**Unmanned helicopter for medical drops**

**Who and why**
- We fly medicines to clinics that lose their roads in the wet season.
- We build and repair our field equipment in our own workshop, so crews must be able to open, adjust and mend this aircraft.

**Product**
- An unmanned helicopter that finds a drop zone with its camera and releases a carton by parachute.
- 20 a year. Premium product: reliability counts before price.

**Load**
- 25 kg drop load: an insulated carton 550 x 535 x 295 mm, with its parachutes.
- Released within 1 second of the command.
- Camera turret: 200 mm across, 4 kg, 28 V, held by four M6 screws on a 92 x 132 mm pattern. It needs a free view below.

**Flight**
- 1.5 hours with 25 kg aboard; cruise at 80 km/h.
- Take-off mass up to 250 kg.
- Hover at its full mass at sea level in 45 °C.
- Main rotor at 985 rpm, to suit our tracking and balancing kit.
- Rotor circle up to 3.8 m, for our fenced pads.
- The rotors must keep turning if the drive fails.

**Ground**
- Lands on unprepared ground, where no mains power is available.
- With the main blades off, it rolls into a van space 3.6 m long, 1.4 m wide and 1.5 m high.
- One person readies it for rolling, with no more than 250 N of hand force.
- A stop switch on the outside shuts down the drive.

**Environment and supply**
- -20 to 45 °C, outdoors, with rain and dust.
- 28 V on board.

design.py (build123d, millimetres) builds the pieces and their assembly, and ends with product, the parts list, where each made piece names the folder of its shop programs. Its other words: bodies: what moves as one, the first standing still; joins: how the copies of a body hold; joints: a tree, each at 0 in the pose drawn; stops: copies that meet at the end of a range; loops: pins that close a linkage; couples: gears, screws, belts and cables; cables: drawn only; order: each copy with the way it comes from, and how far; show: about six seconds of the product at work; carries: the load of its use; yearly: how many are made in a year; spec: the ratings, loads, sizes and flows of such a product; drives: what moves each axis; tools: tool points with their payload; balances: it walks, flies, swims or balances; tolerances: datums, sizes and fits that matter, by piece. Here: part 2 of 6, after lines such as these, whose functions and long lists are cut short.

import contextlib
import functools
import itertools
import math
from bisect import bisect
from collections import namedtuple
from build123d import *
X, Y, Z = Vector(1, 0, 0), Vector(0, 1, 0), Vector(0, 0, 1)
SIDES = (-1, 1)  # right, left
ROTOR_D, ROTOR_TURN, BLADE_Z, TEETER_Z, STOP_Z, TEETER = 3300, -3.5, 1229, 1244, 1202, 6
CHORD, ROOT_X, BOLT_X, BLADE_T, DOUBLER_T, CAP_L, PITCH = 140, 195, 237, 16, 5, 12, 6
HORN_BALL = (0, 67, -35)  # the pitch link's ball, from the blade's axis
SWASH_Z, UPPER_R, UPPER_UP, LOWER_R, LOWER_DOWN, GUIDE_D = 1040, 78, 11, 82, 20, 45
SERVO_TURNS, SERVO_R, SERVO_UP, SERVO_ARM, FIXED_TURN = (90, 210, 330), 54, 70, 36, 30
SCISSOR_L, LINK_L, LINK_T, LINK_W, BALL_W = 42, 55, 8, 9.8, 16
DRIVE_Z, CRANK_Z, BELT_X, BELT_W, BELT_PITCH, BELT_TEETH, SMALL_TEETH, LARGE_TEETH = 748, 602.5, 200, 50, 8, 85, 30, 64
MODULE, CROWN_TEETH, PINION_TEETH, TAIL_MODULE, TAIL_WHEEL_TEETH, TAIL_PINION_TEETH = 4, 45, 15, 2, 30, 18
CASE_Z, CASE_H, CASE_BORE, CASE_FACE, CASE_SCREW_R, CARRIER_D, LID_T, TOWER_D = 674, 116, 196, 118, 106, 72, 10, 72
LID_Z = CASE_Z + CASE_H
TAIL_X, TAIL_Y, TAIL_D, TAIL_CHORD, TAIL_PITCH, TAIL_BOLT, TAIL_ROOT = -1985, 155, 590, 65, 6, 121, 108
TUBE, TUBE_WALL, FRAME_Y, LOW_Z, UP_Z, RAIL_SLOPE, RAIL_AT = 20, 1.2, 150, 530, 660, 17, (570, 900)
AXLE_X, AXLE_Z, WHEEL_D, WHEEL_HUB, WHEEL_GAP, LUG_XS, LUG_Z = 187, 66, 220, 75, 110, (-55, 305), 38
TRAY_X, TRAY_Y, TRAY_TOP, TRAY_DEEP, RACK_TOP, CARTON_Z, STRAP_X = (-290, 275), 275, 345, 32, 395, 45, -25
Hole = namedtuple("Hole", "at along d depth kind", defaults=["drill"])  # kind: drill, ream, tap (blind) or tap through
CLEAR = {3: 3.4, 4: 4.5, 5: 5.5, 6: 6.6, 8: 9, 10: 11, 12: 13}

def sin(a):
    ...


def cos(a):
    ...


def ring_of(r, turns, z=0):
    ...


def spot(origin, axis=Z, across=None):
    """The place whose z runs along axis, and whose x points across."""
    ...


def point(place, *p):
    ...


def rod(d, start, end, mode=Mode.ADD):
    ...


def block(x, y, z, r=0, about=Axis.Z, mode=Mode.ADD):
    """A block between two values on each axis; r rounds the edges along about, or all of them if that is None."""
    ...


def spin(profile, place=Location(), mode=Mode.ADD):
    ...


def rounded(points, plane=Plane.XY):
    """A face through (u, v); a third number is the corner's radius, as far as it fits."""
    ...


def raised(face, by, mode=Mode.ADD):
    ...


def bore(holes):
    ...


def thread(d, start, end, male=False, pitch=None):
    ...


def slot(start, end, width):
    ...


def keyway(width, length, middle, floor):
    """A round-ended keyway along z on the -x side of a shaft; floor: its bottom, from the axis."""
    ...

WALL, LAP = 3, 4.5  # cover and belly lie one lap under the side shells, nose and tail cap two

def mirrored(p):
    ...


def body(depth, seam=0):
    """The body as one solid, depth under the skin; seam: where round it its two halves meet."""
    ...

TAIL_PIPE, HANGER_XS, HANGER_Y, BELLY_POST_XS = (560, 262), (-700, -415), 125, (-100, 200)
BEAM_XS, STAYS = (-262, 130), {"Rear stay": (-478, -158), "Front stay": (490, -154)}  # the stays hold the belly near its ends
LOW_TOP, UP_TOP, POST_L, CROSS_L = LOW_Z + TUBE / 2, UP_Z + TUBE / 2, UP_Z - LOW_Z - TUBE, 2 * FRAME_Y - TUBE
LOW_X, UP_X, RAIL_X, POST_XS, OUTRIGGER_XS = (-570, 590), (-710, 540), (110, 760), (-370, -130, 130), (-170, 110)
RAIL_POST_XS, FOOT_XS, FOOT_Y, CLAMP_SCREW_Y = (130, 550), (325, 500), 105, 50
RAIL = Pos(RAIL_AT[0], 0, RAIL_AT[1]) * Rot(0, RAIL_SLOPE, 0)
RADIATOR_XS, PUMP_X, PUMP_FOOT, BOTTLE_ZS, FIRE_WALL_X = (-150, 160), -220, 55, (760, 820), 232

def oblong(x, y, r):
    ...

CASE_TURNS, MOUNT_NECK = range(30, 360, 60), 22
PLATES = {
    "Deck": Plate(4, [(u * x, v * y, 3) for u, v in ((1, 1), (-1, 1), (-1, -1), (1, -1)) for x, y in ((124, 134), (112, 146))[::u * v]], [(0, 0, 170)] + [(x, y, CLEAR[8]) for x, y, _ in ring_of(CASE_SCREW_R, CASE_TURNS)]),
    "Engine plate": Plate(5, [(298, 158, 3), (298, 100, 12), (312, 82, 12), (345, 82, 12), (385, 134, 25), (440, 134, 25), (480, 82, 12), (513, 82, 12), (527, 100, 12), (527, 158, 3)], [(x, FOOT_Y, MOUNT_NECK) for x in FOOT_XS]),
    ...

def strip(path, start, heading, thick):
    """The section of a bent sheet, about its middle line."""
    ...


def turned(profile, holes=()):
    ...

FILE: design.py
def make_latch_pin():
    """Its shoulder bears at z = 0; the balls, which the button lets in, are drawn sunk"""
    with BuildPart() as pin:
        spin([(0, -43), (4.97, -43, 1), (4.97, 0), (9, 0), (9, 3), (6, 5), (6, 14), (9, 16), (9, 26, 1), (3, 26), (3, 31), (0, 31)])
        block((-22, 22), (-5, 5), (16, 26), 4)  # T handle
    return pin.part


def make_wheel_tyre():
    """Pneumatic wheel 2.50-4, ribbed."""
    r = WHEEL_D / 2
    wall = [(50, 24), (61, 24), (68, 29.5), (76, 32), (84, 32.5), (92, 31), (98, 28.5)]
    tread = [p for z, outer, inner in ((22.5, 6.5, 5), (13.5, 1.5, 0.5), (4.5, 0, 0)) for p in ((r - outer, z + 1), (r - outer - 3, z + 1), (r - outer - 3, z - 1), (r - inner, z - 1))]
    return turned([(u, WHEEL_HUB / 2 - z) for u, z in wall + tread] + [(u, WHEEL_HUB / 2 + z) for u, z in (wall + tread)[::-1]])


def make_wheel_rim():
    half = [(19, 36), (22, 36), (22, 12), (30, 4), (40, 6), (47, 20), (52, 27), (60, 27), (60, 24), (50, 24)]
    with BuildPart() as rim:
        spin([(r, WHEEL_HUB / 2 - z) for r, z in half] + [(r, WHEEL_HUB / 2 + z) for r, z in half[::-1]])
        for x, y, _ in ring_of(34, range(45, 360, 90)):
            rod(10, (x, y, WHEEL_HUB / 2 - 11), (x, y, WHEEL_HUB / 2 + 11))  # rim bolts
        rod(7, (41, 0, WHEEL_HUB / 2), (38, 0, WHEEL_HUB / 2 + 28))  # valve
    return rim.part


def make_wheel_bearings():
    return turned([(10, 0), (12.5, 0), (12.5, 1.5), (18.95, 1.5), (18.95, WHEEL_HUB - 1.7), (12.5, WHEEL_HUB - 1.7), (12.5, WHEEL_HUB), (10, WHEEL_HUB)])


# ---------------------------------------------------------------- drop rack

SLEEVES = {"Beam sleeve": (CLEAR[6], 12, 48)}  # bore, outside, length: it stands on its tube's far wall
RACK = {  # aluminium tube along its own x: width, height, wall, from, to, holes
    "Rack beam": (25, 50, 2, -172, 172, [Hole((side * FRAME_Y, 0, 25), -Z, d, deep) for d, deep in ((CLEAR[6], 51), (12.2, 3)) for side in SIDES] + [Hole((x, -12.5, 0), Y, 24, 26) for x in range(-110, 111, 44)]),
}


def make_rack_tube(name):
    width, height, wall, start, end, holes = RACK[name]
    with BuildPart() as tube:
        with BuildSketch(Plane.YZ.offset(start)):
            Rectangle(width, height)
            Rectangle(width - 2 * wall, height - 2 * wall, mode=Mode.SUBTRACT)
        extrude(amount=end - start)
        bore(holes)
    return tube.part


TRAY_T, TRAY_BEND, HOOK_Z, HOOK_R, HOOK_Y, HOOK_T, FINGER_W = 3, 4, 367, 50, 281, 5, 11
LATCH_Y, LATCH_BLOCK, ARMING_X, ARMING_Y = (-170, -100), (64, 20, 36), (20, 104), (-175, -105)  # the servo's ends; length, width and height of the block that carries its shaft; the arming box
BLOCK_Y = TRAY_Y - 19
LATCH_SCREWS = [(STRAP_X + u * 24, y) for u in SIDES for y in (LATCH_Y[0] + 12, LATCH_Y[1] - 22)]
BLOCK_SCREWS = [(STRAP_X + u * 22, BLOCK_Y) for u in SIDES]
ARMING_SCREWS = [(x + u * 12, sum(ARMING_Y) / 2) for x, u in zip(ARMING_X, (1, -1))]
RACK_BOLTS = [(x, side * FRAME_Y) for x in BEAM_XS for side in SIDES]
TRAY_SCREWS = LATCH_SCREWS + BLOCK_SCREWS + ARMING_SCREWS
TRAY_HOLES = [(*p, CLEAR[4]) for p in TRAY_SCREWS] + [(*p, CLEAR[6]) for p in RACK_BOLTS]
TRAY_WINDOWS = [oblong((-230, -85), (-190, 190), 25), oblong((10, 100), (-75, 190), 25), oblong((165, 235), (-190, 190), 25)]


def make_cargo_tray():
    out = TRAY_T + TRAY_BEND
    lip = [(TRAY_DEEP - out, None), ((TRAY_BEND + TRAY_T / 2) * math.pi / 2, -TRAY_BEND - TRAY_T / 2)]
    with BuildPart() as tray:
        raised(Plane.YZ.offset(TRAY_X[0] + out + 1).location * strip([*lip, (2 * (TRAY_Y - out), None), *lip[::-1]], (TRAY_T / 2 - TRAY_Y, TRAY_TOP - TRAY_DEEP), 90, TRAY_T), X * (TRAY_X[1] - TRAY_X[0] - 2 * out - 2))
        raised(Plane.XZ.offset(TRAY_Y - out - 1).location * strip([*lip, (TRAY_X[1] - TRAY_X[0] - 2 * out, None), *lip[::-1]], (TRAY_X[0] + TRAY_T / 2, TRAY_TOP - TRAY_DEEP), 90, TRAY_T), Y * 2 * (TRAY_Y - out - 1))
        for window in TRAY_WINDOWS:
            raised(rounded(window, Plane.XY.offset(TRAY_TOP - 5)), Z * 10, Mode.SUBTRACT)
        bore([Hole((x, y, TRAY_TOP), -Z, d, TRAY_T + 1) for x, y, d in TRAY_HOLES])
        bore([Hole((STRAP_X + x, -TRAY_Y, z), Y, d, TRAY_T + 1) for x, z, d in PLATES["Strap anchor"].holes])
    return tray.part


def hook_face():
    """The finger is an arc about the shaft, so that the load doesn't turn it"""
    with BuildSketch() as hook:
        Circle(12)
        add(slot((0, 0), (-HOOK_R * sin(32), -HOOK_R * cos(32)), 12))
        SlotArc(Edge.make_three_point_arc(*[(HOOK_R * sin(a), -HOOK_R * cos(a)) for a in (-32, 0, 22)]), FINGER_W)
        Circle(4.05, mode=Mode.SUBTRACT)
        with Locations((0, 5)):
            Rectangle(10, 3.9)
    return hook.face()


def make_cargo_hook():
    with BuildPart() as hook:
        extrude(hook_face(), HOOK_T, dir=Z)
    return hook.part


LATCH_SHAFT_L, LATCH_SHAFT_D, LATCH_SOCKET = HOOK_Y - LATCH_Y[1] - 1.5, 16, 12
LATCH_SHAFT = [(0, LATCH_SOCKET), (4.025, LATCH_SOCKET), (4.025, 0), (LATCH_SHAFT_D / 2, 0), (LATCH_SHAFT_D / 2, LATCH_SHAFT_L), (4, LATCH_SHAFT_L), (4, LATCH_SHAFT_L + HOOK_T - 0.2), (0, LATCH_SHAFT_L + HOOK_T - 0.2)]
LATCH_SHAFT_HOLES = [Hole((0, 0, LATCH_SHAFT[-1][1]), -Z, 4, 12, "tap"), Hole((0, LATCH_SHAFT_D / 2, LATCH_SOCKET / 2), -Y, 4, 5, "tap through")]


def make_latch_shaft():
    """Runs across the tray from the servo, whose flat its set screw bears on, to the hook."""
    with BuildPart() as shaft:
        spin(LATCH_SHAFT)
        block((-5, 5), (SPLINE_FLAT, 5), (LATCH_SHAFT_L, LATCH_SHAFT_L + HOOK_T), mode=Mode.SUBTRACT)
        bore(LATCH_SHAFT_HOLES)
    return shaft.part


BLOCK_HOLES = [Hole((0, -LATCH_BLOCK[1] / 2, HOOK_Z - TRAY_TOP), Y, LATCH_SHAFT_D + 0.2, LATCH_BLOCK[1] + 1, "ream")] + [Hole((x - STRAP_X, 0, 0), Z, CLEAR[4], LATCH_BLOCK[2] + 1) for x, _ in BLOCK_SCREWS]


def make_latch_block():
    """Takes the strap's pull off the servo."""
    length, width, height = LATCH_BLOCK
    with BuildPart() as bearing_block:
        block((-length / 2, length / 2), (-width / 2, width / 2), (0, height))
        bore(BLOCK_HOLES)
    return bearing_block.part


CARTON_X, CARTON_Y, STRAP_W, STRAP_T = (TRAY_X[0] + 7, TRAY_X[1] - 7), TRAY_Y - 7, 25, 1.4


def make_carton():
    with BuildPart() as carton:
        block(CARTON_X, (-CARTON_Y, CARTON_Y), (CARTON_Z, TRAY_TOP - TRAY_T), 4, None)
        for x, y in TRAY_SCREWS + RACK_BOLTS:
            rod(12, (x, y, TRAY_TOP - TRAY_T - 7), (x, y, TRAY_TOP), Mode.SUBTRACT)  # dented by the screw heads
    return carton.part


def make_strap():
    """Webbing with a sewn eye at each end, from the anchor round the carton to the hook."""
    side, near, far, low = CARTON_Y + STRAP_T / 2, -TRAY_Y - 1.5, HOOK_Y + HOOK_T / 2, HOOK_Z - HOOK_R
    line = [(near, 270), (-side, 238), (-side, CARTON_Z - STRAP_T / 2), (side, CARTON_Z - STRAP_T / 2), (side, 238), (far, low - 10)]
    with BuildPart() as strap:
        with BuildSketch(Plane.YZ.offset(STRAP_X - STRAP_W / 2)):
            for a, b in zip(line, line[1:]):
                add(slot(a, b, STRAP_T))
            for y, z0, z1, thick in ((near, 273, 284, 3), (far, low - 7, low + 7, HOOK_T)):
                add(rounded(oblong((y - thick / 2 - STRAP_T, y + thick / 2 + STRAP_T), (z0 - 3.5, z1 + STRAP_T), 1.5)))
                add(rounded(oblong((y - thick / 2, y + thick / 2), (z0, z1), 0.1)), mode=Mode.SUBTRACT)
        extrude(amount=STRAP_W)
    return strap.part


def make_buckle():
    with BuildPart() as buckle:
        block((STRAP_X - 21, STRAP_X + 21), (-CARTON_Y - 22, -CARTON_Y - STRAP_T), (135, 232), 7, Axis.Y)
        block((STRAP_X - 14, STRAP_X + 14), (-CARTON_Y - 23, -CARTON_Y - 16), (150, 205), 3, Axis.Y, Mode.SUBTRACT)
    return buckle.part


# A stuffed cloth bag: where it hangs on the carton's front, its side as (x, z, radius), and along its width the shares of depth and height that it swells to
Pouch = namedtuple("Pouch", "y z lean side rows")
POUCHES = {
    "Parachute pouch": Pouch(-100, -22, -4, [(0, 40, 20), (24, 0, 20), (130, 0, 25), (152, 48, 60), (168, 126, 90), (160, 192, 25), (136, 216, 15), (12, 212, 15), (0, 192, 10)],
                             [(-92, 0.72, 0.8), (-86, 0.9, 0.94), (-68, 1, 1), (-44, 0.97, 0.99), (-43, 0.97, 1.03), (-5, 0.93, 1.02), (38, 1.01, 1.04), (39, 1.01, 1), (70, 0.97, 0.98), (86, 0.88, 0.9), (92, 0.7, 0.76)]),
    "Piped pouch": Pouch(180, 2, 3, [(0, 45, 20), (50, 0, 25), (142, 0, 20), (154, 84, 60), (150, 188, 45), (108, 232, 40), (58, 210, 35), (44, 150, 40), (0, 95, 20)],
                         [(-86, 0.8, 0.84), (-83, 1.03, 1.02), (-76, 1.03, 1.02), (-75, 0.99, 0.99), (-40, 1.02, 1.01), (-10, 0.96, 0.97), (-9, 0.99, 1), (15, 0.99, 1), (16, 0.96, 0.97),
                          (48, 1.03, 1.02), (75, 0.99, 0.99), (76, 1.03, 1.02), (83, 1.03, 1.02), (86, 0.8, 0.84)])}
POUCH_MIDDLE, POUCH_EYE = 105, (90, 216)


def make_pouch(name):
    """Its back lies flat on the carton; the steps are its flap, band and piped seams."""
    *_, side, rows = POUCHES[name]
    with BuildPart() as pouch:
        loft([rounded([(x * deep, POUCH_MIDDLE + (z - POUCH_MIDDLE) * high, r) for x, z, r in side], Plane.XZ.offset(-y)) for y, deep, high in rows], ruled=True)
    return pouch.part


# ---------------------------------------------------------------- engine, cooling and fuel

ENGINE_X, CYLINDER_XS, PORT_Z, PORT_Y, CRANK_D = (285, 535), (350, 470), 735, 62, 30
MOUNT_D, MOUNT_T, SPIGOT_D, POST_T, SHIM_T = 46, 13, 14, 13, 3  # a rubber bush as squeezed, and the post on it; peeling the shims tightens the belt and levels the engine under its pull
MOUNT_WASHER = (CLEAR[8], MOUNT_D, 3)  # backs the whole face of a lower bush, which takes the belt's pull
MOUNT_TOP = LOW_TOP + PLATES["Engine plate"].thick + MOUNT_T
SPIGOT_L, FOOT_Z = MOUNT_TOP - LOW_TOP + MOUNT_T, MOUNT_TOP + POST_T + SHIM_T
MANIFOLD_SCREWS = {1: [(x + u * 33, PORT_Z) for x in CYLINDER_XS for u in SIDES], -1: [(x, PORT_Z + v * 18) for x in (308, 512) for v in SIDES]}
ENGINE_HOLES = ([Hole((x, side * FOOT_Y, FOOT_Z), Z, 8, 20, "tap") for x in FOOT_XS for side in SIDES]
                + [Hole((x, side * PORT_Y, z), Y * -side, 8, 16, "tap") for side in SIDES for x, z in MANIFOLD_SCREWS[side]])


def make_engine():
    with BuildPart() as engine:
        rod(120, (ENGINE_X[0], 0, CRANK_Z), (ENGINE_X[1], 0, CRANK_Z))  # crankcase
        rod(108, (ENGINE_X[1], 0, CRANK_Z), (ENGINE_X[1] + 50, 0, CRANK_Z))  # generator and starter ring
        for x in FOOT_XS:
            block((x - 22, x + 22), (-FOOT_Y - 20, FOOT_Y + 20), (FOOT_Z, FOOT_Z + 28), 12)
        block((296, 524), (-PORT_Y, PORT_Y), (CRANK_Z + 20, 812), 8)  # water jacket
        for x in CYLINDER_XS:
            spin([(0, 812), (58, 812), (58, 835, 8), (30, 850), (0, 850)], Pos(x, 0, 0))  # head
            rod(20, (x, 0, 850), (x, 0, 884))  # plug and cap
            for u, v, _ in ring_of(46, range(30, 360, 60)):
                rod(13, (x + u, v, 830), (x + u, v, 848))
            rod(36, (x, 30, PORT_Z), (x, PORT_Y, PORT_Z), Mode.SUBTRACT)  # exhaust port
        rod(62, (370, -84, 642), (520, -84, 642))  # starter
        rod(56, (412, 50, 630), (412, 100, 630))  # water pump
        rod(25, (412, 86, 630), (462, 86, 650))
        rod(25, (410, 0, 805), (410, 0, 862))  # coolant outlet
        block((524, 556), (-55, 55), (690, 790), 5, Axis.X)  # control unit and coils
        rod(CRANK_D + 6.2, (ENGINE_X[0], 0, CRANK_Z), (ENGINE_X[1], 0, CRANK_Z), Mode.SUBTRACT)
        for x in CYLINDER_XS:
            rod(102, (x - 32, 0, CRANK_Z), (x + 32, 0, CRANK_Z), Mode.SUBTRACT)
            rod(76, (x, 0, CRANK_Z), (x, 0, 820), Mode.SUBTRACT)
        bore(ENGINE_HOLES)
    return engine.part


CRANK_END, CRANK_KEY = BELT_X - 28, (8, 32, 262, CRANK_D / 2 - 4)
CRANK_HOLES = [Hole((0, 0, CRANK_END), Z, 10, 24, "tap")]


def make_crankshaft():
    with BuildPart() as crank:
        rod(CRANK_D, (0, 0, CRANK_END), (0, 0, ENGINE_X[0]))
        rod(CRANK_D + 6, (0, 0, ENGINE_X[0] - 1), (0, 0, ENGINE_X[1] - 0.5))
        for x in CYLINDER_XS:
            for side in SIDES:
                rod(96, (0, 0, x + side * 12), (0, 0, x + side * 31.8))  # webs
        keyway(*CRANK_KEY)
        bore(CRANK_HOLES)
    return crank.part


def spacer(inside, outside, length, edge=0.5):
    """The profile of a plain ring with broken edges."""
    return [(inside / 2, 0), (outside / 2, 0, edge), (outside / 2, length, edge), (inside / 2, length)]


ENGINE_POST = [(CLEAR[8] / 2, -SPIGOT_L), (SPIGOT_D / 2, -SPIGOT_L, 0.5), (SPIGOT_D / 2, 0), (MOUNT_D / 2, 0, 0.5), (MOUNT_D / 2, POST_T, 0.5), (CLEAR[8] / 2, POST_T)]


def make_engine_post():
    """Its spigot passes both rubber bushes and sets their squeeze."""
    return turned(ENGINE_POST)


def make_mount_bush():
    """Bears on the engine plate at z = 0, its neck in the plate's hole."""
    neck = PLATES["Engine plate"].thick / 2
    return turned([(SPIGOT_D / 2, -neck), (MOUNT_NECK / 2, -neck), (MOUNT_NECK / 2, 0), (MOUNT_D / 2, 0), (MOUNT_D / 2, MOUNT_T, 2), (SPIGOT_D / 2, MOUNT_T)])


def make_silencer():
    y, z = TAIL_PIPE[1], 650
    with BuildPart() as can:
        spin([(0, 275), (25, 275), (60, 320), (60, 590), (35, 620), (0, 620)], spot((0, y, z), X))
        block((304, 516), (PORT_Y, PORT_Y + 8), (PORT_Z - 28, PORT_Z + 28), 14, Axis.Y)
        for x in CYLINDER_XS:
            with BuildLine() as pipe:
                FilletPolyline((x, PORT_Y + 4, PORT_Z), (x, y - 8, PORT_Z), (x, y - 8, z), radius=45)
            add(Solid.sweep(Face(Wire.make_circle(21, Plane((x, PORT_Y + 4, PORT_Z), z_dir=Y))), pipe.wire()))
            rod(36, (x, PORT_Y, PORT_Z), (x, PORT_Y + 60, PORT_Z), Mode.SUBTRACT)
        rod(42, (*TAIL_PIPE, z), (*TAIL_PIPE, 470))
        rod(39, (*TAIL_PIPE, z), (*TAIL_PIPE, 470), Mode.SUBTRACT)
        bore([Hole((x, PORT_Y + 8, z), -Y, CLEAR[8], 9) for x, z in MANIFOLD_SCREWS[1]])
    return can.part


def make_intake():
    with BuildPart() as intake:
        block((297, 523), (-PORT_Y - 8, -PORT_Y), (PORT_Z - 30, PORT_Z + 30), 10, Axis.Y)
        for x in CYLINDER_XS:
            rod(50, (x + (410 - x) / 6, -PORT_Y - 4, PORT_Z), (x + (410 - x) / 6, -190, PORT_Z))  # throttle bodies
        block((380, 440), (-132, -90), (PORT_Z + 10, PORT_Z + 62), 4)  # throttle servo
        rod(14, (340, -100, PORT_Z - 26), (480, -100, PORT_Z - 26))  # fuel rail
        block((326, 494), (-275, -185), (PORT_Z - 60, PORT_Z + 60), 40, Axis.Y)  # air filter
        bore([Hole((x, -PORT_Y - 8, z), Y, CLEAR[8], 9) for x, z in MANIFOLD_SCREWS[-1]])
    return intake.part


RADIATOR_TOP, AIR_DUCT_X, AIR_DUCT_Y, AIR_DUCT_WALL, AIR_DUCT_GAP = TUBE / 2 + 42, (-152, 174), 160, 2, 3
AIR_DUCT_SCREWS = [(x, side * 146) for x in (-110, 130) for side in SIDES]
RADIATOR_HOLES = [Hole((x, side * FRAME_Y, TUBE / 2), Z, 6, 14, "tap") for x in RADIATOR_XS for side in SIDES] + [Hole((*p, RADIATOR_TOP), -Z, 5, 12, "tap") for p in AIR_DUCT_SCREWS]


def make_radiator():
    """Lies on the rails, with its fan underneath and the expansion tank and pressure cap at its high end."""
    low = TUBE / 2
    with BuildPart() as radiator:
        block((-175, 185), (-165, 165), (low, RADIATOR_TOP), 10)
        for x in range(-135, 150, 20):
            block((x, x + 12), (-132, 132), (low + 34, low + 43), mode=Mode.SUBTRACT)  # core
        spin([(0, -32), (40, -32), (40, -10), (104, -10), (104, -34), (110, -34), (114, low), (0, low)], Pos(62, 0, 0))  # fan and shroud
        block((-235, -170), (-70, 70), (low + 2, low + 52), 12, None)
        rod(44, (-203, 0, low + 50), (-203, 0, low + 68))
        rod(25, (-160, 0, low + 2), (-160, 0, -14))
        rod(25, (170, 108, low + 2), (170, 108, -14))
        bore(RADIATOR_HOLES)
    return radiator.part


def make_air_duct():
    """Stands on the radiator and reaches up to the grille, so that the fan draws outside air only."""
    (x0, x1), y, wall = AIR_DUCT_X, AIR_DUCT_Y, AIR_DUCT_WALL
    with BuildPart() as duct:
        block((x0, x1), (-y, y), (RADIATOR_TOP, RADIATOR_TOP + 150), 16)
        block((x0 + wall, x1 - wall), (wall - y, y - wall), (RADIATOR_TOP + 3, RADIATOR_TOP + 150), 16 - wall, mode=Mode.SUBTRACT)
        block((x0 + 12, x1 - 12), (-135, 135), (RADIATOR_TOP, RADIATOR_TOP + 3), 6, mode=Mode.SUBTRACT)
        add(RAIL.inverse() * body(LAP + WALL + AIR_DUCT_GAP), mode=Mode.INTERSECT)
        bore([Hole((*p, RADIATOR_TOP + 3), -Z, 7, 4) for p in AIR_DUCT_SCREWS])  # wide, under large washers
    return duct.part


BOTTLE_HOLES = [Hole((0, 0, z), X, 5, 12, "tap") for z in BOTTLE_ZS]


def make_overflow_bottle():
    with BuildPart() as bottle:
        block((0, 16), (-10, 10), (BOTTLE_ZS[0] - 12, BOTTLE_ZS[1] + 12))
        spin([(0, 735), (28, 735, 6), (28, 850, 12), (14, 850), (14, 868), (0, 868)], Pos(42, 0, 0))
        bore(BOTTLE_HOLES)
    return bottle.part


TANK, TANK_R, TANK_WALL, TANK_AT, NECK_D, NECK_H, NECK_BORE, TANK_STRAP_Y = (440, 200, 360), 50, 3, (-30, 270), 44, 24, 25, 39
TANK_Z = LOW_TOP + TUBE


def tank_body(depth):
    with BuildPart() as tank:
        block((depth - TANK[0] / 2, TANK[0] / 2 - depth), (depth - TANK[1] / 2, TANK[1] / 2 - depth), (depth, TANK[2] - depth), TANK_R - depth, None)
        spin([(0, TANK[2] - 20), (NECK_D / 2 - depth, TANK[2] - 20), (NECK_D / 2 - depth, TANK[2] + NECK_H - depth), (0, TANK[2] + NECK_H - depth)])
        for end, r in ((-1, 6.5 - depth), (0, 4 + depth)):
            fillet(tank.edges().filter_by(GeomType.CIRCLE).filter_by(lambda e: abs(e.radius - NECK_D / 2 + depth) < 0.01).sort_by(Axis.Z)[end], r)
        for u, v in itertools.product(SIDES, SIDES):
            x, y = u * TANK[0] / 7, v * (TANK[1] / 2 + 54)
            rod(120 + 2 * depth, (x, y, -1), (x, y, TANK[2] + 1), Mode.SUBTRACT)  # ribs
    return tank.part


TANK_HOLES = [Hole((0, 0, TANK[2] + NECK_H), -Z, NECK_BORE, 8)]


def make_fuel_tank():
    with BuildPart() as tank:
        add(tank_body(0))
        add(tank_body(TANK_WALL), mode=Mode.SUBTRACT)
        bore(TANK_HOLES)
    return tank.part


VENT_X = 13


def make_tank_plug():
    """Expanding rubber filler plug with vent and pick-up tube."""
    with BuildPart() as plug:
        spin([(0, 30 - TANK[2] - NECK_H), (4, 30 - TANK[2] - NECK_H), (4, -14), (NECK_BORE / 2 + 0.2, -14, 2), (NECK_BORE / 2 + 0.2, 0), (21, 0), (21, 12, 3), (4, 12), (4, 26), (0, 26)])
        rod(5, (VENT_X, 0, 12), (VENT_X, 0, 26))
    return plug.part


def make_tank_strap():
    """Goes round a tank and under both outriggers."""
    a, b, top = TANK_AT[0] - TANK[0] / 2, TANK_AT[0] + TANK[0] / 2, TANK_Z + TANK[2]
    with BuildPart() as strap:
        with BuildSketch(Plane.XZ):
            for out, mode in ((STRAP_T, Mode.ADD), (0, Mode.SUBTRACT)):
                add(rounded([(a - out, top + out, TANK_R + out), (a - out, TANK_Z - out, 45), (OUTRIGGER_XS[0] - TUBE / 2 - out / 4, LOW_TOP - out), (OUTRIGGER_XS[1] + TUBE / 2 + out / 4, LOW_TOP - out),
                             (b + out, TANK_Z - out, 45), (b + out, top + out, TANK_R + out)]), mode=mode)
        extrude(amount=10, both=True)
    return strap.part


def make_fuel_pump():
    with BuildPart() as pump:
        raised(slot((-PUMP_FOOT, 0), (PUMP_FOOT, 0), TUBE), Z * 4)
        block((-30, 30), (-22, 10), (0, 24))
        spin([(0, -48), (4, -48), (4, -36), (22, -36, 4), (22, 36, 4), (4, 36), (4, 48), (0, 48)], spot((0, -14, 40), X))
        spin([(0, -30), (16, -30, 4), (16, 30, 4), (0, 30)], spot((0, -14, 74), X))  # filter and regulator
        bore([Hole((side * PUMP_FOOT, 0, 4), -Z, CLEAR[5], 5) for side in SIDES])
    return pump.part


# ---------------------------------------------------------------- clutch, belt and main gearbox

BELT_LAND, BELT_BACK, BELT_TOOTH = 0.686, 1.55, [(2.9, 0), (2.37, 1.56), (1.77, 2.61), (0.96, 3.17)]  # HTD 8M
SMALL_R, LARGE_R = (n * BELT_PITCH / (2 * math.pi) for n in (SMALL_TEETH, LARGE_TEETH))
BELT_LEAN = math.asin((LARGE_R - SMALL_R) / (DRIVE_Z - CRANK_Z))


def pulley_face(teeth):
    r, points = teeth * BELT_PITCH / (2 * math.pi) - BELT_LAND, []
    for k in range(teeth):
        for along, deep in [(-u - 0.15, v * 1.08) for u, v in BELT_TOOTH[::2]] + [(0, 3.5)] + [(u + 0.15, v * 1.08) for u, v in BELT_TOOTH[::2][::-1]]:
            a = 2 * math.pi * k / teeth + along / r
            points.append(((r - deep) * math.cos(a), (r - deep) * math.sin(a)))
    return rounded(points)


def make_belt():
    """Lies on the lands of both pulleys, its teeth left out"""
    with BuildPart() as belt:
        with BuildSketch():
            for out, mode in ((BELT_BACK, Mode.ADD), (-BELT_LAND, Mode.SUBTRACT)):
                small, large, c, s, span = SMALL_R + out, LARGE_R + out, math.cos(BELT_LEAN), math.sin(BELT_LEAN), DRIVE_Z - CRANK_Z
                with BuildLine():
                    ThreePointArc((-small * s, small * c), (-small, 0), (-small * s, -small * c))
                    Line((-small * s, -small * c), (span - large * s, -large * c))
                    ThreePointArc((span - large * s, -large * c), (span + large, 0), (span - large * s, large * c))
                    Line((span - large * s, large * c), (-small * s, small * c))
                make_face(mode=mode)
        extrude(amount=BELT_W / 2, both=True)
    return belt.part


def hub_keyway(bore_d, width, deep, z):
    block((-bore_d / 2 - deep, 0), (-width / 2, width / 2), z, mode=Mode.SUBTRACT)


def make_clutch_rotor():
    """Hub, three lined shoes and the sleeve that the drum runs on."""
    with BuildPart() as rotor:
        spin([(CRANK_D / 2, CRANK_END), (21, CRANK_END), (21, 243), (60, 243), (60, 276), (21, 276), (21, ENGINE_X[0] - 1), (CRANK_D / 2, ENGINE_X[0] - 1)])
        for turn in (60, 180, 300):
            add(Rot(0, 0, turn) * Solid.make_box(40, 8, 40, Plane((28, -4, 240))), mode=Mode.SUBTRACT)
        hub_keyway(CRANK_D, 8, 3.3, (CRANK_END, ENGINE_X[0]))
    return rotor.part


def make_clutch_drum():
    with BuildPart() as drum:
        raised(Pos(0, 0, BELT_X - 26) * pulley_face(SMALL_TEETH), Z * 52)
        rod(88, (0, 0, CRANK_END + 0.3), (0, 0, BELT_X - 26))
        spin([(0, BELT_X + 26), (44, BELT_X + 26), (44, 236), (65, 236, 2), (65, 279), (60, 279), (60, 242), (0, 242)])
        rod(42, (0, 0, CRANK_END), (0, 0, 245), Mode.SUBTRACT)
    return drum.part


FREEWHEEL_D, SHAFT_END = 52, BELT_X + 26
FREEWHEEL_KEY = (8, 40, BELT_X, FREEWHEEL_D / 2 - 4)
PULLEY_HUB_D, PULLEY_HUB_X, PULLEY_LIP_D = 68, (BELT_X - 30, SHAFT_END + 5), 46  # a lip and a retaining ring hold the pulley on the freewheel's outer ring
PULLEY_CLIP, PULLEY_CLIP_X = (48, 55, 1.5), SHAFT_END + 0.4


def make_large_pulley():
    with BuildPart() as pulley:
        raised(Pos(0, 0, BELT_X - 28) * pulley_face(LARGE_TEETH), Z * 54)
        for side in SIDES:
            rod(140, (0, 0, BELT_X + side * 6), (0, 0, BELT_X + side * 30), Mode.SUBTRACT)
        rod(PULLEY_HUB_D, (0, 0, PULLEY_HUB_X[0]), (0, 0, PULLEY_HUB_X[1]))
        bore([Hole(p, Z, 26, 14) for p in ring_of(52, range(0, 360, 60), BELT_X - 7)] + [Hole((0, 0, PULLEY_HUB_X[0]), Z, PULLEY_LIP_D, 3)])
        rod(FREEWHEEL_D - 0.04, (0, 0, BELT_X - 28), (0, 0, PULLEY_HUB_X[1]), Mode.SUBTRACT)
        rod(PULLEY_CLIP[1], (0, 0, PULLEY_CLIP_X), (0, 0, PULLEY_CLIP_X + PULLEY_CLIP[2] + 0.1), Mode.SUBTRACT)
        hub_keyway(FREEWHEEL_D, 8, 3.3, PULLEY_HUB_X)
    return pulley.part


def make_freewheel():
    with BuildPart() as wheel:
        spin([(12.5, BELT_X - 28), (FREEWHEEL_D / 2, BELT_X - 28, 1), (FREEWHEEL_D / 2, SHAFT_END + 0.3, 1), (12.5, SHAFT_END + 0.3)])
        hub_keyway(25, 8, 3.3, (BELT_X - 29, SHAFT_END + 1))
        keyway(*FREEWHEEL_KEY)
    return wheel.part


def bevel_gear(module, teeth, mate, face, shift, bore_d, key, back, hub_d, front=None, phase=0):
    """A straight bevel gear with its apex at the origin, its back at z = back, and a gap toward +x."""
    cone = math.atan2(teeth, mate)
    reach, r = module * math.hypot(teeth, mate) / 2, module * teeth / 2
    spread, toe, tip, root = r / math.cos(cone), 1 - face / reach, module * (1 + shift), module * (shift - 1.25)
    angle = math.radians(20)

    def heel(h, share=1):
        return (r + h * math.cos(cone)) * share, (reach * math.cos(cone) - h * math.sin(cone)) * share

    def flank(h):
        """A point of the gap's side, on the plane that touches the back cone."""
        turn = math.acos(min(1, spread * math.cos(angle) / (spread + h)))
        half = (module * (math.pi / 4 - shift * math.tan(angle)) + 0.035 * module) / spread - (math.tan(angle) - angle) + math.tan(turn) - turn
        p = Vector(heel(h)[0] * math.cos(half / math.cos(cone)), heel(h)[0] * math.sin(half / math.cos(cone)), heel(h)[1])
        return p * (reach / p.dot(Vector(math.sin(cone), 0, math.cos(cone))))
    side = [flank(root + (tip * 1.06 - root) * k / 4) for k in range(5)]
    side.append(side[-1] + Vector(math.cos(cone), 0, -math.sin(cone)) * module / 2)
    gap = Solid.make_loft([Wire.make_polygon([p * share for p in side + [mirrored(p) for p in side[::-1]]]) for share in (toe - 0.03, 1.03)], ruled=True)
    rim, under = heel(root - module), heel(root - module, toe)
    top = [(bore_d / 2, under[1]), under] if front is None else [(bore_d / 2, front), (hub_d / 2 + 8, front), (hub_d / 2 + 8, under[1]), under]
    with BuildPart() as gear:
        spin([*top, heel(tip, toe), heel(tip), rim, (rim[0] - module, min(rim[1] + module, back - 1)), (hub_d / 2, min(rim[1] + module, back - 1)), (hub_d / 2, back), (bore_d / 2, back)])
        add([Rot(0, 0, phase + 360 * k / teeth) * gap for k in range(teeth)], mode=Mode.SUBTRACT)
        hub_keyway(bore_d, *key, (-10, back + 1))
    return gear.part


MAST_D, MAST_FOOT, CROWN_BACK, CROWN_FRONT, TOWER_BEARING_Z, PINION_BACK, PINION_BORE = 35, 684, 50, -2, 914, 100, 24


def make_crown_wheel():
    return bevel_gear(MODULE, CROWN_TEETH, PINION_TEETH, 28, -0.25, MAST_D - 0.03, (10, 3.3), CROWN_BACK, 43, CROWN_FRONT)


def make_bevel_pinion():
    return bevel_gear(MODULE, PINION_TEETH, CROWN_TEETH, 28, 0.25, PINION_BORE - 0.03, (6, 2.8), PINION_BACK, 33)


def make_tail_wheel():
    return bevel_gear(TAIL_MODULE, TAIL_WHEEL_TEETH, TAIL_PINION_TEETH, 10, -0.15, 14.98, (5, 2.3), 32, 20)


def make_tail_pinion():
    return bevel_gear(TAIL_MODULE, TAIL_PINION_TEETH, TAIL_WHEEL_TEETH, 10, 0.15, 11.97, (4, 1.8), 38, 17, phase=180 / TAIL_PINION_TEETH)


def toe_face(module, teeth, mate, face, shift):
    """How far a bevel gear's front face lies from its apex."""
    reach = module * math.hypot(teeth, mate) / 2
    return (module * mate / 2 + module * (2.25 - shift) * teeth / math.hypot(teeth, mate)) * (1 - face / reach)


PINION_FRONT, TAIL_PINION_FRONT, TAIL_WHEEL_FRONT = toe_face(MODULE, PINION_TEETH, CROWN_TEETH, 28, 0.25), toe_face(TAIL_MODULE, TAIL_PINION_TEETH, TAIL_WHEEL_TEETH, 10, 0.15), toe_face(TAIL_MODULE, TAIL_WHEEL_TEETH, TAIL_PINION_TEETH, 10, -0.15)
CARRIER_SCREWS = [(u * 31, v * 30) for u in SIDES for v in SIDES]
CASE_FLOOR, CASE_SEAT = 12, MAST_FOOT - CASE_Z
CASE_HOLES = ([Hole(p, -Z, 6, 14, "tap") for p in ring_of(CASE_SCREW_R, CASE_TURNS, CASE_H)] + [Hole(p, Z, 8, 17, "tap") for p in ring_of(CASE_SCREW_R, CASE_TURNS)]
              + [Hole((side * CASE_FACE, y, DRIVE_Z - CASE_Z + z), X * -side, 6, 14, "tap") for side in SIDES for y, z in CARRIER_SCREWS] + [Hole((0, 62, 0), Z, 12, CASE_FLOOR + 1, "tap through")])


MAST_SEAT, PINION_SEAT = 61.98, 51.98  # the 6007s and the NJ205s are pressed in


def make_gearbox_case():
    """Holds 0.8 l of gear oil. Lid, tower and carriers go on with liquid gasket, the screws through the lid with thread sealant"""
    with BuildPart() as case:
        with BuildSketch():
            Circle(CASE_BORE / 2 + 6)
            RectangleRounded(2 * CASE_FACE, 84, 4)
            with PolarLocations(CASE_SCREW_R, 6, CASE_TURNS[0]):
                Circle(9)
            offset(amount=10.5)
            offset(amount=-10.5)  # room for the cutter in the corners
        extrude(amount=CASE_H)
        spin([(0, CASE_SEAT - 3), (26, CASE_SEAT - 3), (26, CASE_SEAT), (MAST_SEAT / 2, CASE_SEAT), (MAST_SEAT / 2, CASE_SEAT + 13), (37, CASE_SEAT + 13), (37, CASE_FLOOR),
              (CASE_BORE / 2, CASE_FLOOR), (CASE_BORE / 2, CASE_H), (0, CASE_H)], mode=Mode.SUBTRACT)
        for side in SIDES:
            rod(CARRIER_D, (side * 80, 0, DRIVE_Z - CASE_Z), (side * CASE_FACE, 0, DRIVE_Z - CASE_Z), Mode.SUBTRACT)
        bore(CASE_HOLES)
    return case.part


SERVO_FEET = [(SERVO_R + 23, 26), (SERVO_R + 23, 52), (SERVO_R - 23, 44), (SERVO_R - 23, 60)]
PICKUP_AT, BREATHER_AT, TOWER_SCREW_R, TOWER_TURNS = (-78, 0), (40, 69), 44, range(0, 360, 60)
PICKUP_L = 19.5  # reaches down to the teeth of the rear pinion
LID = [(TOWER_D / 2, 0), (88, 0), (88, -3), (CASE_BORE / 2 - 0.06, -3, 0.6), (CASE_BORE / 2 - 0.06, 0), (CASE_FACE - 2, 0, 0.5), (CASE_FACE - 2, LID_T, 1), (TOWER_D / 2, LID_T)]
LID_HOLES = ([Hole(p, -Z, CLEAR[6], LID_T + 1) for p in ring_of(CASE_SCREW_R, CASE_TURNS, LID_T)] + [Hole(p, -Z, 6, LID_T + 1, "tap through") for p in ring_of(TOWER_SCREW_R, TOWER_TURNS, LID_T)]
             + [Hole(point(Rot(0, 0, turn), *p, LID_T), -Z, 5, LID_T + 4, "tap through") for turn in SERVO_TURNS for p in SERVO_FEET]
             + [Hole((*p, LID_T), -Z, d, LID_T + 1, "tap through") for p, d in ((PICKUP_AT, 8), (BREATHER_AT, 10))])


def make_gearbox_lid():
    return turned(LID, LID_HOLES)


GUIDE_TOP, TOWER_TOP = 1082, TOWER_BEARING_Z + 22
TOWER = [(31.5, LID_Z - 8, 0.5), (52, LID_Z - 8, 0.5), (52, LID_Z), (TOWER_D / 2 - 0.02, LID_Z), (TOWER_D / 2 - 0.02, LID_Z + LID_T), (TOWER_D / 2 - 1, LID_Z + LID_T + 3), (TOWER_D / 2 - 1, TOWER_TOP, 4),
         (GUIDE_D / 2 + 2, TOWER_TOP), (GUIDE_D / 2 - 0.02, TOWER_TOP + 2), (GUIDE_D / 2 - 0.02, GUIDE_TOP, 1), (18.5, GUIDE_TOP, 0.5), (18.5, TOWER_BEARING_Z + 17), (26, TOWER_BEARING_Z + 17), (26, TOWER_BEARING_Z + 14),
         (MAST_SEAT / 2, TOWER_BEARING_Z + 14), (MAST_SEAT / 2, TOWER_BEARING_Z - 1), (31.5, TOWER_BEARING_Z - 3)]
TOWER_HOLES = [Hole(p, Z, CLEAR[6], 9) for p in ring_of(TOWER_SCREW_R, TOWER_TURNS, LID_Z - 8)]


def make_mast_tower():
    """Carries the upper mast bearing; the swashplate slides on its neck."""
    return turned(TOWER, TOWER_HOLES)


MAST_TOP, MAST_FLAT, TEETER_PIN_D, STOP_PIN_D = TEETER_Z + 17, 15, 16, 10

MAST = [(10, MAST_FOOT, 1), (MAST_D / 2, MAST_FOOT, 1), (MAST_D / 2, DRIVE_Z - CROWN_FRONT), (21, DRIVE_Z - CROWN_FRONT, 0.5), (21, TOWER_BEARING_Z, 0.5), (MAST_D / 2, TOWER_BEARING_Z),
        (MAST_D / 2, TOWER_BEARING_Z + 16), (MAST_D / 2 - 0.05, TOWER_BEARING_Z + 17), (MAST_D / 2 - 0.05, MAST_TOP, 1.5), (0, MAST_TOP), (0, MAST_FOOT + 200), (10, MAST_FOOT + 200)]
MAST_KEY = (10, 45, DRIVE_Z - 24, MAST_D / 2 - 5)
MAST_HOLES = [Hole((0, -MAST_FLAT, z), Y, d, 2 * MAST_FLAT + 1, "ream") for z, d in ((TEETER_Z, TEETER_PIN_D), (STOP_Z, STOP_PIN_D - 0.03))]
HUB_Z = (STOP_Z - 16, TEETER_Z + 19)


def make_mast():
    with BuildPart() as mast:
        spin(MAST)
        for side in SIDES:
            block((-20, 20), sorted((side * MAST_FLAT, side * 20)), (HUB_Z[0] - 4, MAST_TOP), mode=Mode.SUBTRACT)
        keyway(*MAST_KEY)
        bore(MAST_HOLES)
    return mast.part


BEARING_XS = (PINION_BACK, 143)  # two NJ205, their ribs opposed
CARRIER = [(PINION_SEAT / 2, PINION_BACK - 1, 0.6), (CARRIER_D / 2 - 0.02, PINION_BACK - 1, 1), (CARRIER_D / 2 - 0.02, CASE_FACE), (50, CASE_FACE, 0.5), (50, CASE_FACE + 8, 0.5), (31, CASE_FACE + 8), (31, 168, 1),
           (PINION_SEAT / 2, 168, 0.6), (PINION_SEAT / 2, BEARING_XS[1]), (22, BEARING_XS[1]), (22, PINION_BACK + 15), (PINION_SEAT / 2, PINION_BACK + 15)]
CARRIER_HOLES = [Hole((z, y, CASE_FACE + 8), -Z, CLEAR[6], 9) for y, z in CARRIER_SCREWS]


def make_pinion_carrier():
    return turned(CARRIER, CARRIER_HOLES)


PINION_SHAFT = [(0, PINION_FRONT + 0.4), (PINION_BORE / 2, PINION_FRONT + 0.4, 0.8), (PINION_BORE / 2, PINION_BACK + 0.4), (12.5, PINION_BACK + 1.4), (12.5, PINION_BACK + 15), (15.5, PINION_BACK + 15, 0.4), (15.5, BEARING_XS[1], 0.4),
                (12.5, BEARING_XS[1]), (12.5, SHAFT_END, 0.8), (0, SHAFT_END)]
PINION_KEYS = [(6, 25, 84, PINION_BORE / 2 - 3.5), (8, 40, BELT_X, 8.5)]  # the pinion's key is a size down, which leaves it a rim under its teeth
PINION_SHAFT_HOLES = [Hole((0, 0, PINION_FRONT + 0.4), Z, 8, 18, "tap"), Hole((0, 0, SHAFT_END), -Z, 8, 18, "tap")]
SLEEVE = [(12.52, BEARING_XS[1] + 15, 0.4), (15, BEARING_XS[1] + 15, 0.6), (15, BELT_X - 28, 0.6), (12.52, BELT_X - 28, 0.4)]


def keyed(profile, keys, holes=()):
    with BuildPart() as shaft:
        spin(profile)
        for key in keys:
            keyway(*key)
        if holes:
            bore(holes)
    return shaft.part


def make_pinion_shaft():
    return keyed(PINION_SHAFT, PINION_KEYS, PINION_SHAFT_HOLES)


def make_seal_sleeve():
    return turned(SLEEVE)


# ---------------------------------------------------------------- rotor head

HUB_L, HUB_W, HUB_WINDOW, SPINDLE_THREAD = 62, 34, (25, MAST_FLAT + 1), 24
STOP_HOLE_D = round(STOP_PIN_D + 4 * (TEETER_Z - STOP_Z) * sin(TEETER / 2), 1)
HUB_OUTLINE = [(-HUB_L, BLADE_Z - 22), (-34, BLADE_Z - 26, 20), (-14, HUB_Z[0], 14), (14, HUB_Z[0], 14), (34, BLADE_Z - 26, 20), (HUB_L, BLADE_Z - 22),
               (HUB_L, BLADE_Z + 22), (34, BLADE_Z + 24, 20), (14, HUB_Z[1], 16), (-14, HUB_Z[1], 16), (-34, BLADE_Z + 24, 20), (-HUB_L, BLADE_Z + 22)]
HUB_PLAN = [(u * x, v * y) for u, v in ((1, 1), (-1, 1), (-1, -1), (1, -1)) for x, y in ((HUB_L, 22), (26, HUB_W))[::u * v]]
HUB_HOLES = [Hole((0, -HUB_W, TEETER_Z), Y, TEETER_PIN_D + 2, 2 * HUB_W + 1, "ream"), Hole((0, -HUB_W, STOP_Z), Y, STOP_HOLE_D, 2 * HUB_W + 1)]
HUB_THREADS = [thread(SPINDLE_THREAD, (side * HUB_L, 0, BLADE_Z), (side * HUB_WINDOW[0], 0, BLADE_Z), pitch=1.5) for side in SIDES]


def make_rotor_hub():
    with BuildPart() as hub:
        raised(rounded(HUB_OUTLINE, Plane.XZ.offset(HUB_W)), Y * 2 * HUB_W)
        raised(rounded(HUB_PLAN, Plane.XY.offset(HUB_Z[0])), Z * 80, Mode.INTERSECT)
        block((-HUB_WINDOW[0], HUB_WINDOW[0]), (-HUB_WINDOW[1], HUB_WINDOW[1]), (HUB_Z[0] - 1, HUB_Z[1] + 1), 8.5, mode=Mode.SUBTRACT)
        rod(SPINDLE_THREAD, (-HUB_L, 0, BLADE_Z), (HUB_L, 0, BLADE_Z), Mode.SUBTRACT)
        bore(HUB_HOLES)
    return hub.part


TEETER_PIN = [(0, -HUB_W - 0.3), (TEETER_PIN_D / 2 + 0.015, -HUB_W - 0.3, 0.8), (TEETER_PIN_D / 2 + 0.015, HUB_W + 0.3), (12, HUB_W + 0.3, 0.3), (12, HUB_W + 4, 1), (0, HUB_W + 4)]
TEETER_PIN_HOLES = [Hole((0, 0, -HUB_W - 0.3), Z, 8, 18, "tap")]


def make_teeter_pin():
    return turned(TEETER_PIN, TEETER_PIN_HOLES)


TEETER_BUSH = [(TEETER_PIN_D / 2 + 0.045, 0), (12, 0), (12, 0.9), (TEETER_PIN_D / 2 + 1.015, 0.9), (TEETER_PIN_D / 2 + 1.015, 17, 0.3), (TEETER_PIN_D / 2 + 0.045, 17, 0.3)]


def make_teeter_bush():
    return turned(TEETER_BUSH)


# Along a blade, from the mast: needle bearings, thrust bearing, flange
NEEDLE_XS, THRUST_X, FLANGE_X, FORK_X, FLANGE_D, FLANGE_SCREW_R, SPINDLE_D = (72, 110), 132, (156, 168), (182, 270), 82, 34, 25
GRIP_X, SPINDLE_FILLET = 70, 2  # the grip's inner end; the journal runs into its collar in a hardened and ground fillet
SHOULDER_X = GRIP_X - 0.4
SPINDLE = [(0, 32), (SPINDLE_THREAD / 2, 32, 1.2), (SPINDLE_THREAD / 2, HUB_L - 4), (10.8, HUB_L - 4), (10.8, HUB_L), (18, HUB_L, 0.5), (18, SHOULDER_X, 0.5), (SPINDLE_D / 2 - 0.01, SHOULDER_X),
           (SPINDLE_D / 2 - 0.01, THRUST_X + 15, 0.8), (0, THRUST_X + 15)]
SPINDLE_FLATS = 32
SPINDLE_HOLES = [Hole((0, 0, THRUST_X + 15), -Z, 12, 26, "tap")]


def make_spindle():
    """The thread into the hub is M24 x 1.5, tightened to 350 N m with thread lock; its collar has flats for a spanner"""
    with BuildPart() as spindle:
        spin(SPINDLE)
        fillet(spindle.edges().filter_by(GeomType.CIRCLE).filter_by_position(Axis.Z, SHOULDER_X - 0.1, SHOULDER_X + 0.1).sort_by(SortBy.RADIUS)[0], SPINDLE_FILLET)
        for side in SIDES:
            block(sorted((side * SPINDLE_FLATS / 2, side * 20)), (-20, 20), (HUB_L, GRIP_X), mode=Mode.SUBTRACT)
        bore(SPINDLE_HOLES)
    return spindle.part


CAPS = {"Spindle cap": (CLEAR[12], 42, 10), "Tail spindle cap": (CLEAR[6], 20, 4)}  # they take a blade's pull off its thrust bearing: 25 kN, and 11 at the tail


def make_cap(name):
    return turned(spacer(*CAPS[name]))


FLANGE_TURNS = range(30, 360, 60)
ARM_SCREW_XS, ARM_Y, ARM_T, ARM_W = (162, 175), 36, 12, 18
ARM_SLOT = (-ARM_W / 2 - 0.03, ARM_W / 2 + 0.03)
NEEDLE_SEAT = 31.94
GRIP = [(NEEDLE_SEAT / 2, GRIP_X, 0.6), (22, GRIP_X, 1.5), (22, 116), (28, 128), (28, FLANGE_X[0]), (FLANGE_D / 2, FLANGE_X[0], 1), (FLANGE_D / 2, FLANGE_X[1], 0.5), (23.5, FLANGE_X[1], 0.6), (23.5, THRUST_X), (NEEDLE_SEAT / 2, THRUST_X, 0.6)]
GRIP_HOLES = [Hole(p, -Z, 6, 13, "tap through") for p in ring_of(FLANGE_SCREW_R, FLANGE_TURNS, FLANGE_X[1])] + [Hole((ARM_Y, 0, ARM_SCREW_XS[0]), -X, 6, 14, "tap through")]


def make_blade_grip():
    """Turned about the blade's axis; its x points to the leading edge, where the slot for the pitch arm lies."""
    with BuildPart() as grip:
        spin(GRIP)
        block((ARM_Y, 50), ARM_SLOT, (FLANGE_X[0] - 1, FLANGE_X[1]), mode=Mode.SUBTRACT)
        bore(GRIP_HOLES)
    return grip.part


FORK_GAP, TINE_T, TINE_W = BLADE_T + 2 * DOUBLER_T + 0.2, 7, 44
FORK = [(0, FLANGE_X[1] + 1.5), (10, FLANGE_X[1] + 1.5), (10, FLANGE_X[1] - 2.5), (23.46, FLANGE_X[1] - 2.5, 0.5), (23.46, FLANGE_X[1]), (FLANGE_D / 2, FLANGE_X[1], 0.5), (FLANGE_D / 2, FORK_X[1]), (0, FORK_X[1])]
FORK_HOLES = ([Hole(p, -Z, CLEAR[6], 15) for p in ring_of(FLANGE_SCREW_R, FLANGE_TURNS, FORK_X[0])] + [Hole((ARM_Y, 0, ARM_SCREW_XS[1]), -X, 6, 14, "tap")]
              + [Hole((0, FORK_GAP / 2 + TINE_T, BOLT_X), -Y, 14, FORK_GAP + 2 * TINE_T + 1, "ream")])


def make_blade_fork():
    with BuildPart() as fork:
        spin(FORK)
        block((ARM_Y, 50), ARM_SLOT, (FLANGE_X[1], FORK_X[0] + 1), mode=Mode.SUBTRACT)
        block((-50, 50), (-50, 50), (FORK_X[0], FORK_X[1] + 1), mode=Mode.SUBTRACT)
        for side in SIDES:
            block((-TINE_W / 2, TINE_W / 2), sorted((side * FORK_GAP / 2, side * (FORK_GAP / 2 + TINE_T))), FORK_X, 3)
        bore(FORK_HOLES)
    return fork.part


ARM_FACE = HORN_BALL[1] - BALL_W / 2
ARM_TIP = 7.5
ARM_OUTLINE = [(-ARM_TIP, HORN_BALL[2] - ARM_TIP, ARM_TIP), (12, HORN_BALL[2] - ARM_TIP, 20), (104, 6, 30), (140, -ARM_W / 2, 20), (FORK_X[0], -ARM_W / 2, 4), (FORK_X[0], ARM_W / 2, 4),
               (146, ARM_W / 2, 20), (104, 26, 24), (8, HORN_BALL[2] + ARM_TIP, 20), (-ARM_TIP, HORN_BALL[2] + ARM_TIP, ARM_TIP)]
ARM_HOLES = [Hole((x, 0, ARM_FACE - ARM_Y), -Z, CLEAR[6], ARM_FACE - ARM_Y + 1) for x in ARM_SCREW_XS] + [Hole((0, -HORN_BALL[2], ARM_FACE - ARM_Y), -Z, 6, ARM_T, "tap through")]


def make_pitch_arm():
    """Stands in the slot of the grip's flange on a foot, z outward, and runs in and down to its link."""
    with BuildPart() as arm:
        raised(rounded([(x, -z, r) for x, z, r in ARM_OUTLINE]), Z * (ARM_FACE - ARM_Y))
        block((-20, 152), (-60, 60), (0, ARM_FACE - ARM_Y - 9), mode=Mode.SUBTRACT)
        bore(ARM_HOLES)
    return arm.part


def half_thick(share, chord, most):
    """NACA 0012, with a land at the trailing edge and flats where it is thicker than most."""
    return min(most / 2, 0.6 * chord * (0.2969 * share**0.5 - 0.126 * share - 0.3516 * share**2 + 0.2843 * share**3 - 0.1015 * share**4) + 0.65 * share)


def aerofoil(chord, most):
    """The outline as (toward the leading edge, up) about the quarter chord."""
    upper = [(chord * (0.25 - s), half_thick(s, chord, most)) for s in (0.002, 0.008, 0.018, 0.035, 0.06, 0.09, 0.125, 0.165, 0.45, 0.52, 0.6, 0.7, 0.8, 0.9, 1)]
    return upper[::-1] + [(chord / 4, 0)] + [(u, -v) for u, v in upper]


def cell(chord, most, start, end, skin_t):
    upper = [(chord * (0.25 - s), half_thick(s, chord, most) - skin_t) for s in (start + (end - start) * k / 3 for k in range(4))]
    return upper[::-1] + [(u, -v) for u, v in upper]


# A brass rod in the nose brings the section's centre of mass to the quarter chord
SKIN_T, SKIN_FROM, SPAR_END, EDGE_T, WEIGHT_AT, WEIGHT_D = 0.4, -17, -28, 0.9, 23.5, 8  # places along the chord count from the blade's axis toward the leading edge
TRAILING, FILLER = -0.75 * CHORD, (22, 12, 150)
SKIN_SLOPE = math.degrees(math.atan2(BLADE_T - EDGE_T, 2 * (SKIN_FROM - TRAILING)))
SKIN_W, SKIN_IN = (SKIN_FROM - TRAILING) / cos(SKIN_SLOPE) - 0.1, SKIN_T / cos(SKIN_SLOPE)


def under_skin(u):
    return u, BLADE_T / 2 - SKIN_IN - (SKIN_FROM - u) * math.tan(math.radians(SKIN_SLOPE))


def both_faces(upper, nose=()):
    return upper[::-1] + list(nose) + [(u, -v) for u, v in upper]


SPAR_NOSE = [(CHORD * (0.25 - s), half_thick(s, CHORD, BLADE_T)) for s in (0.002, 0.008, 0.018, 0.035, 0.06, 0.09, 0.125, 0.165, 0.2)] + [(SKIN_FROM, BLADE_T / 2)]
BLADE_OUTLINE = both_faces(SPAR_NOSE + [(TRAILING, EDGE_T / 2)], [(CHORD / 4, 0)])
SPAR_CELL = [(17.5, 5), (FILLER[0] / 2 + 0.5, FILLER[1] / 2 + 0.05), (-FILLER[0] / 2 - 3, FILLER[1] / 2 + 0.05), (SKIN_FROM, 5.8), (SPAR_END + 1.8, 5)]
BLADE_SECTION = both_faces(SPAR_NOSE + [under_skin(SKIN_FROM), under_skin(SPAR_END)], [(CHORD / 4, 0)]), [both_faces(SPAR_CELL)]
CORE_SECTION, WEIGHT_BORE = both_faces([under_skin(SPAR_END), under_skin(TRAILING + 12)]), WEIGHT_D + 0.3
BLADE_L = ROTOR_D / 2 - CAP_L - ROOT_X
BLADE_HOLES = [Hole((BOLT_X, 0, BLADE_T / 2), -Z, 14, BLADE_T + 1, "ream")]
FILLER_HOLES = [Hole((BOLT_X, 0, FILLER[1] / 2), -Z, 14, FILLER[1] + 1, "ream")]
TAIL_BLADE_T = 7.4
TAIL_SECTION = aerofoil(TAIL_CHORD, TAIL_BLADE_T), [cell(TAIL_CHORD, TAIL_BLADE_T, 0.42, 0.72, 1.3)]
TAIL_BLADE_HOLES = [Hole((TAIL_BOLT, 0, TAIL_BLADE_T / 2), -Z, 8, TAIL_BLADE_T + 1, "ream")]


TAIL_TAPER = [(TAIL_ROOT, -15), (165, -0.75 * TAIL_CHORD - 1), (TAIL_D / 2 + 1, -0.75 * TAIL_CHORD - 1), (TAIL_D / 2 + 1, TAIL_CHORD / 4 + 1), (140, TAIL_CHORD / 4 + 1), (TAIL_ROOT, 12)]  # its plan, narrowing into the fork


def blade(section, start, end, holes=(), rounds=()):
    with BuildPart() as part:
        with BuildSketch(Plane.YZ.offset(start)):
            Polygon(*section[0], align=None)
            for hollow in section[1]:
                Polygon(*hollow, align=None, mode=Mode.SUBTRACT)
            for u, d in rounds:
                with Locations((u, 0)):
                    Circle(d / 2, mode=Mode.SUBTRACT)
        extrude(amount=end - start, dir=X)
        if holes:
            bore(holes)
    return part.part


def make_main_blade():
    """The spar, which is the blade's front and carries its pull."""
    return blade(BLADE_SECTION, ROOT_X, ROOT_X + BLADE_L, BLADE_HOLES, [(WEIGHT_AT, WEIGHT_BORE)])


def make_blade_core():
    return blade((CORE_SECTION, []), ROOT_X, ROOT_X + BLADE_L)


def make_nose_weight():
    with BuildPart() as weight:
        with BuildSketch():
            Circle(WEIGHT_D / 2)
        extrude(amount=BLADE_L)
    return weight.part


def make_root_filler():
    """Fills the spar round the blade bolt"""
    width, height, length = FILLER
    with BuildPart() as filler:
        block((ROOT_X, ROOT_X + length), (-width / 2, width / 2), (-height / 2, height / 2))
        bore(FILLER_HOLES)
    return filler.part


def make_tail_blade():
    with BuildPart() as part:
        add(blade(TAIL_SECTION, TAIL_ROOT, TAIL_D / 2, TAIL_BLADE_HOLES))
        raised(rounded(TAIL_TAPER, Plane.XY.offset(-TAIL_BLADE_T)), Z * 2 * TAIL_BLADE_T, Mode.INTERSECT)
    return part.part
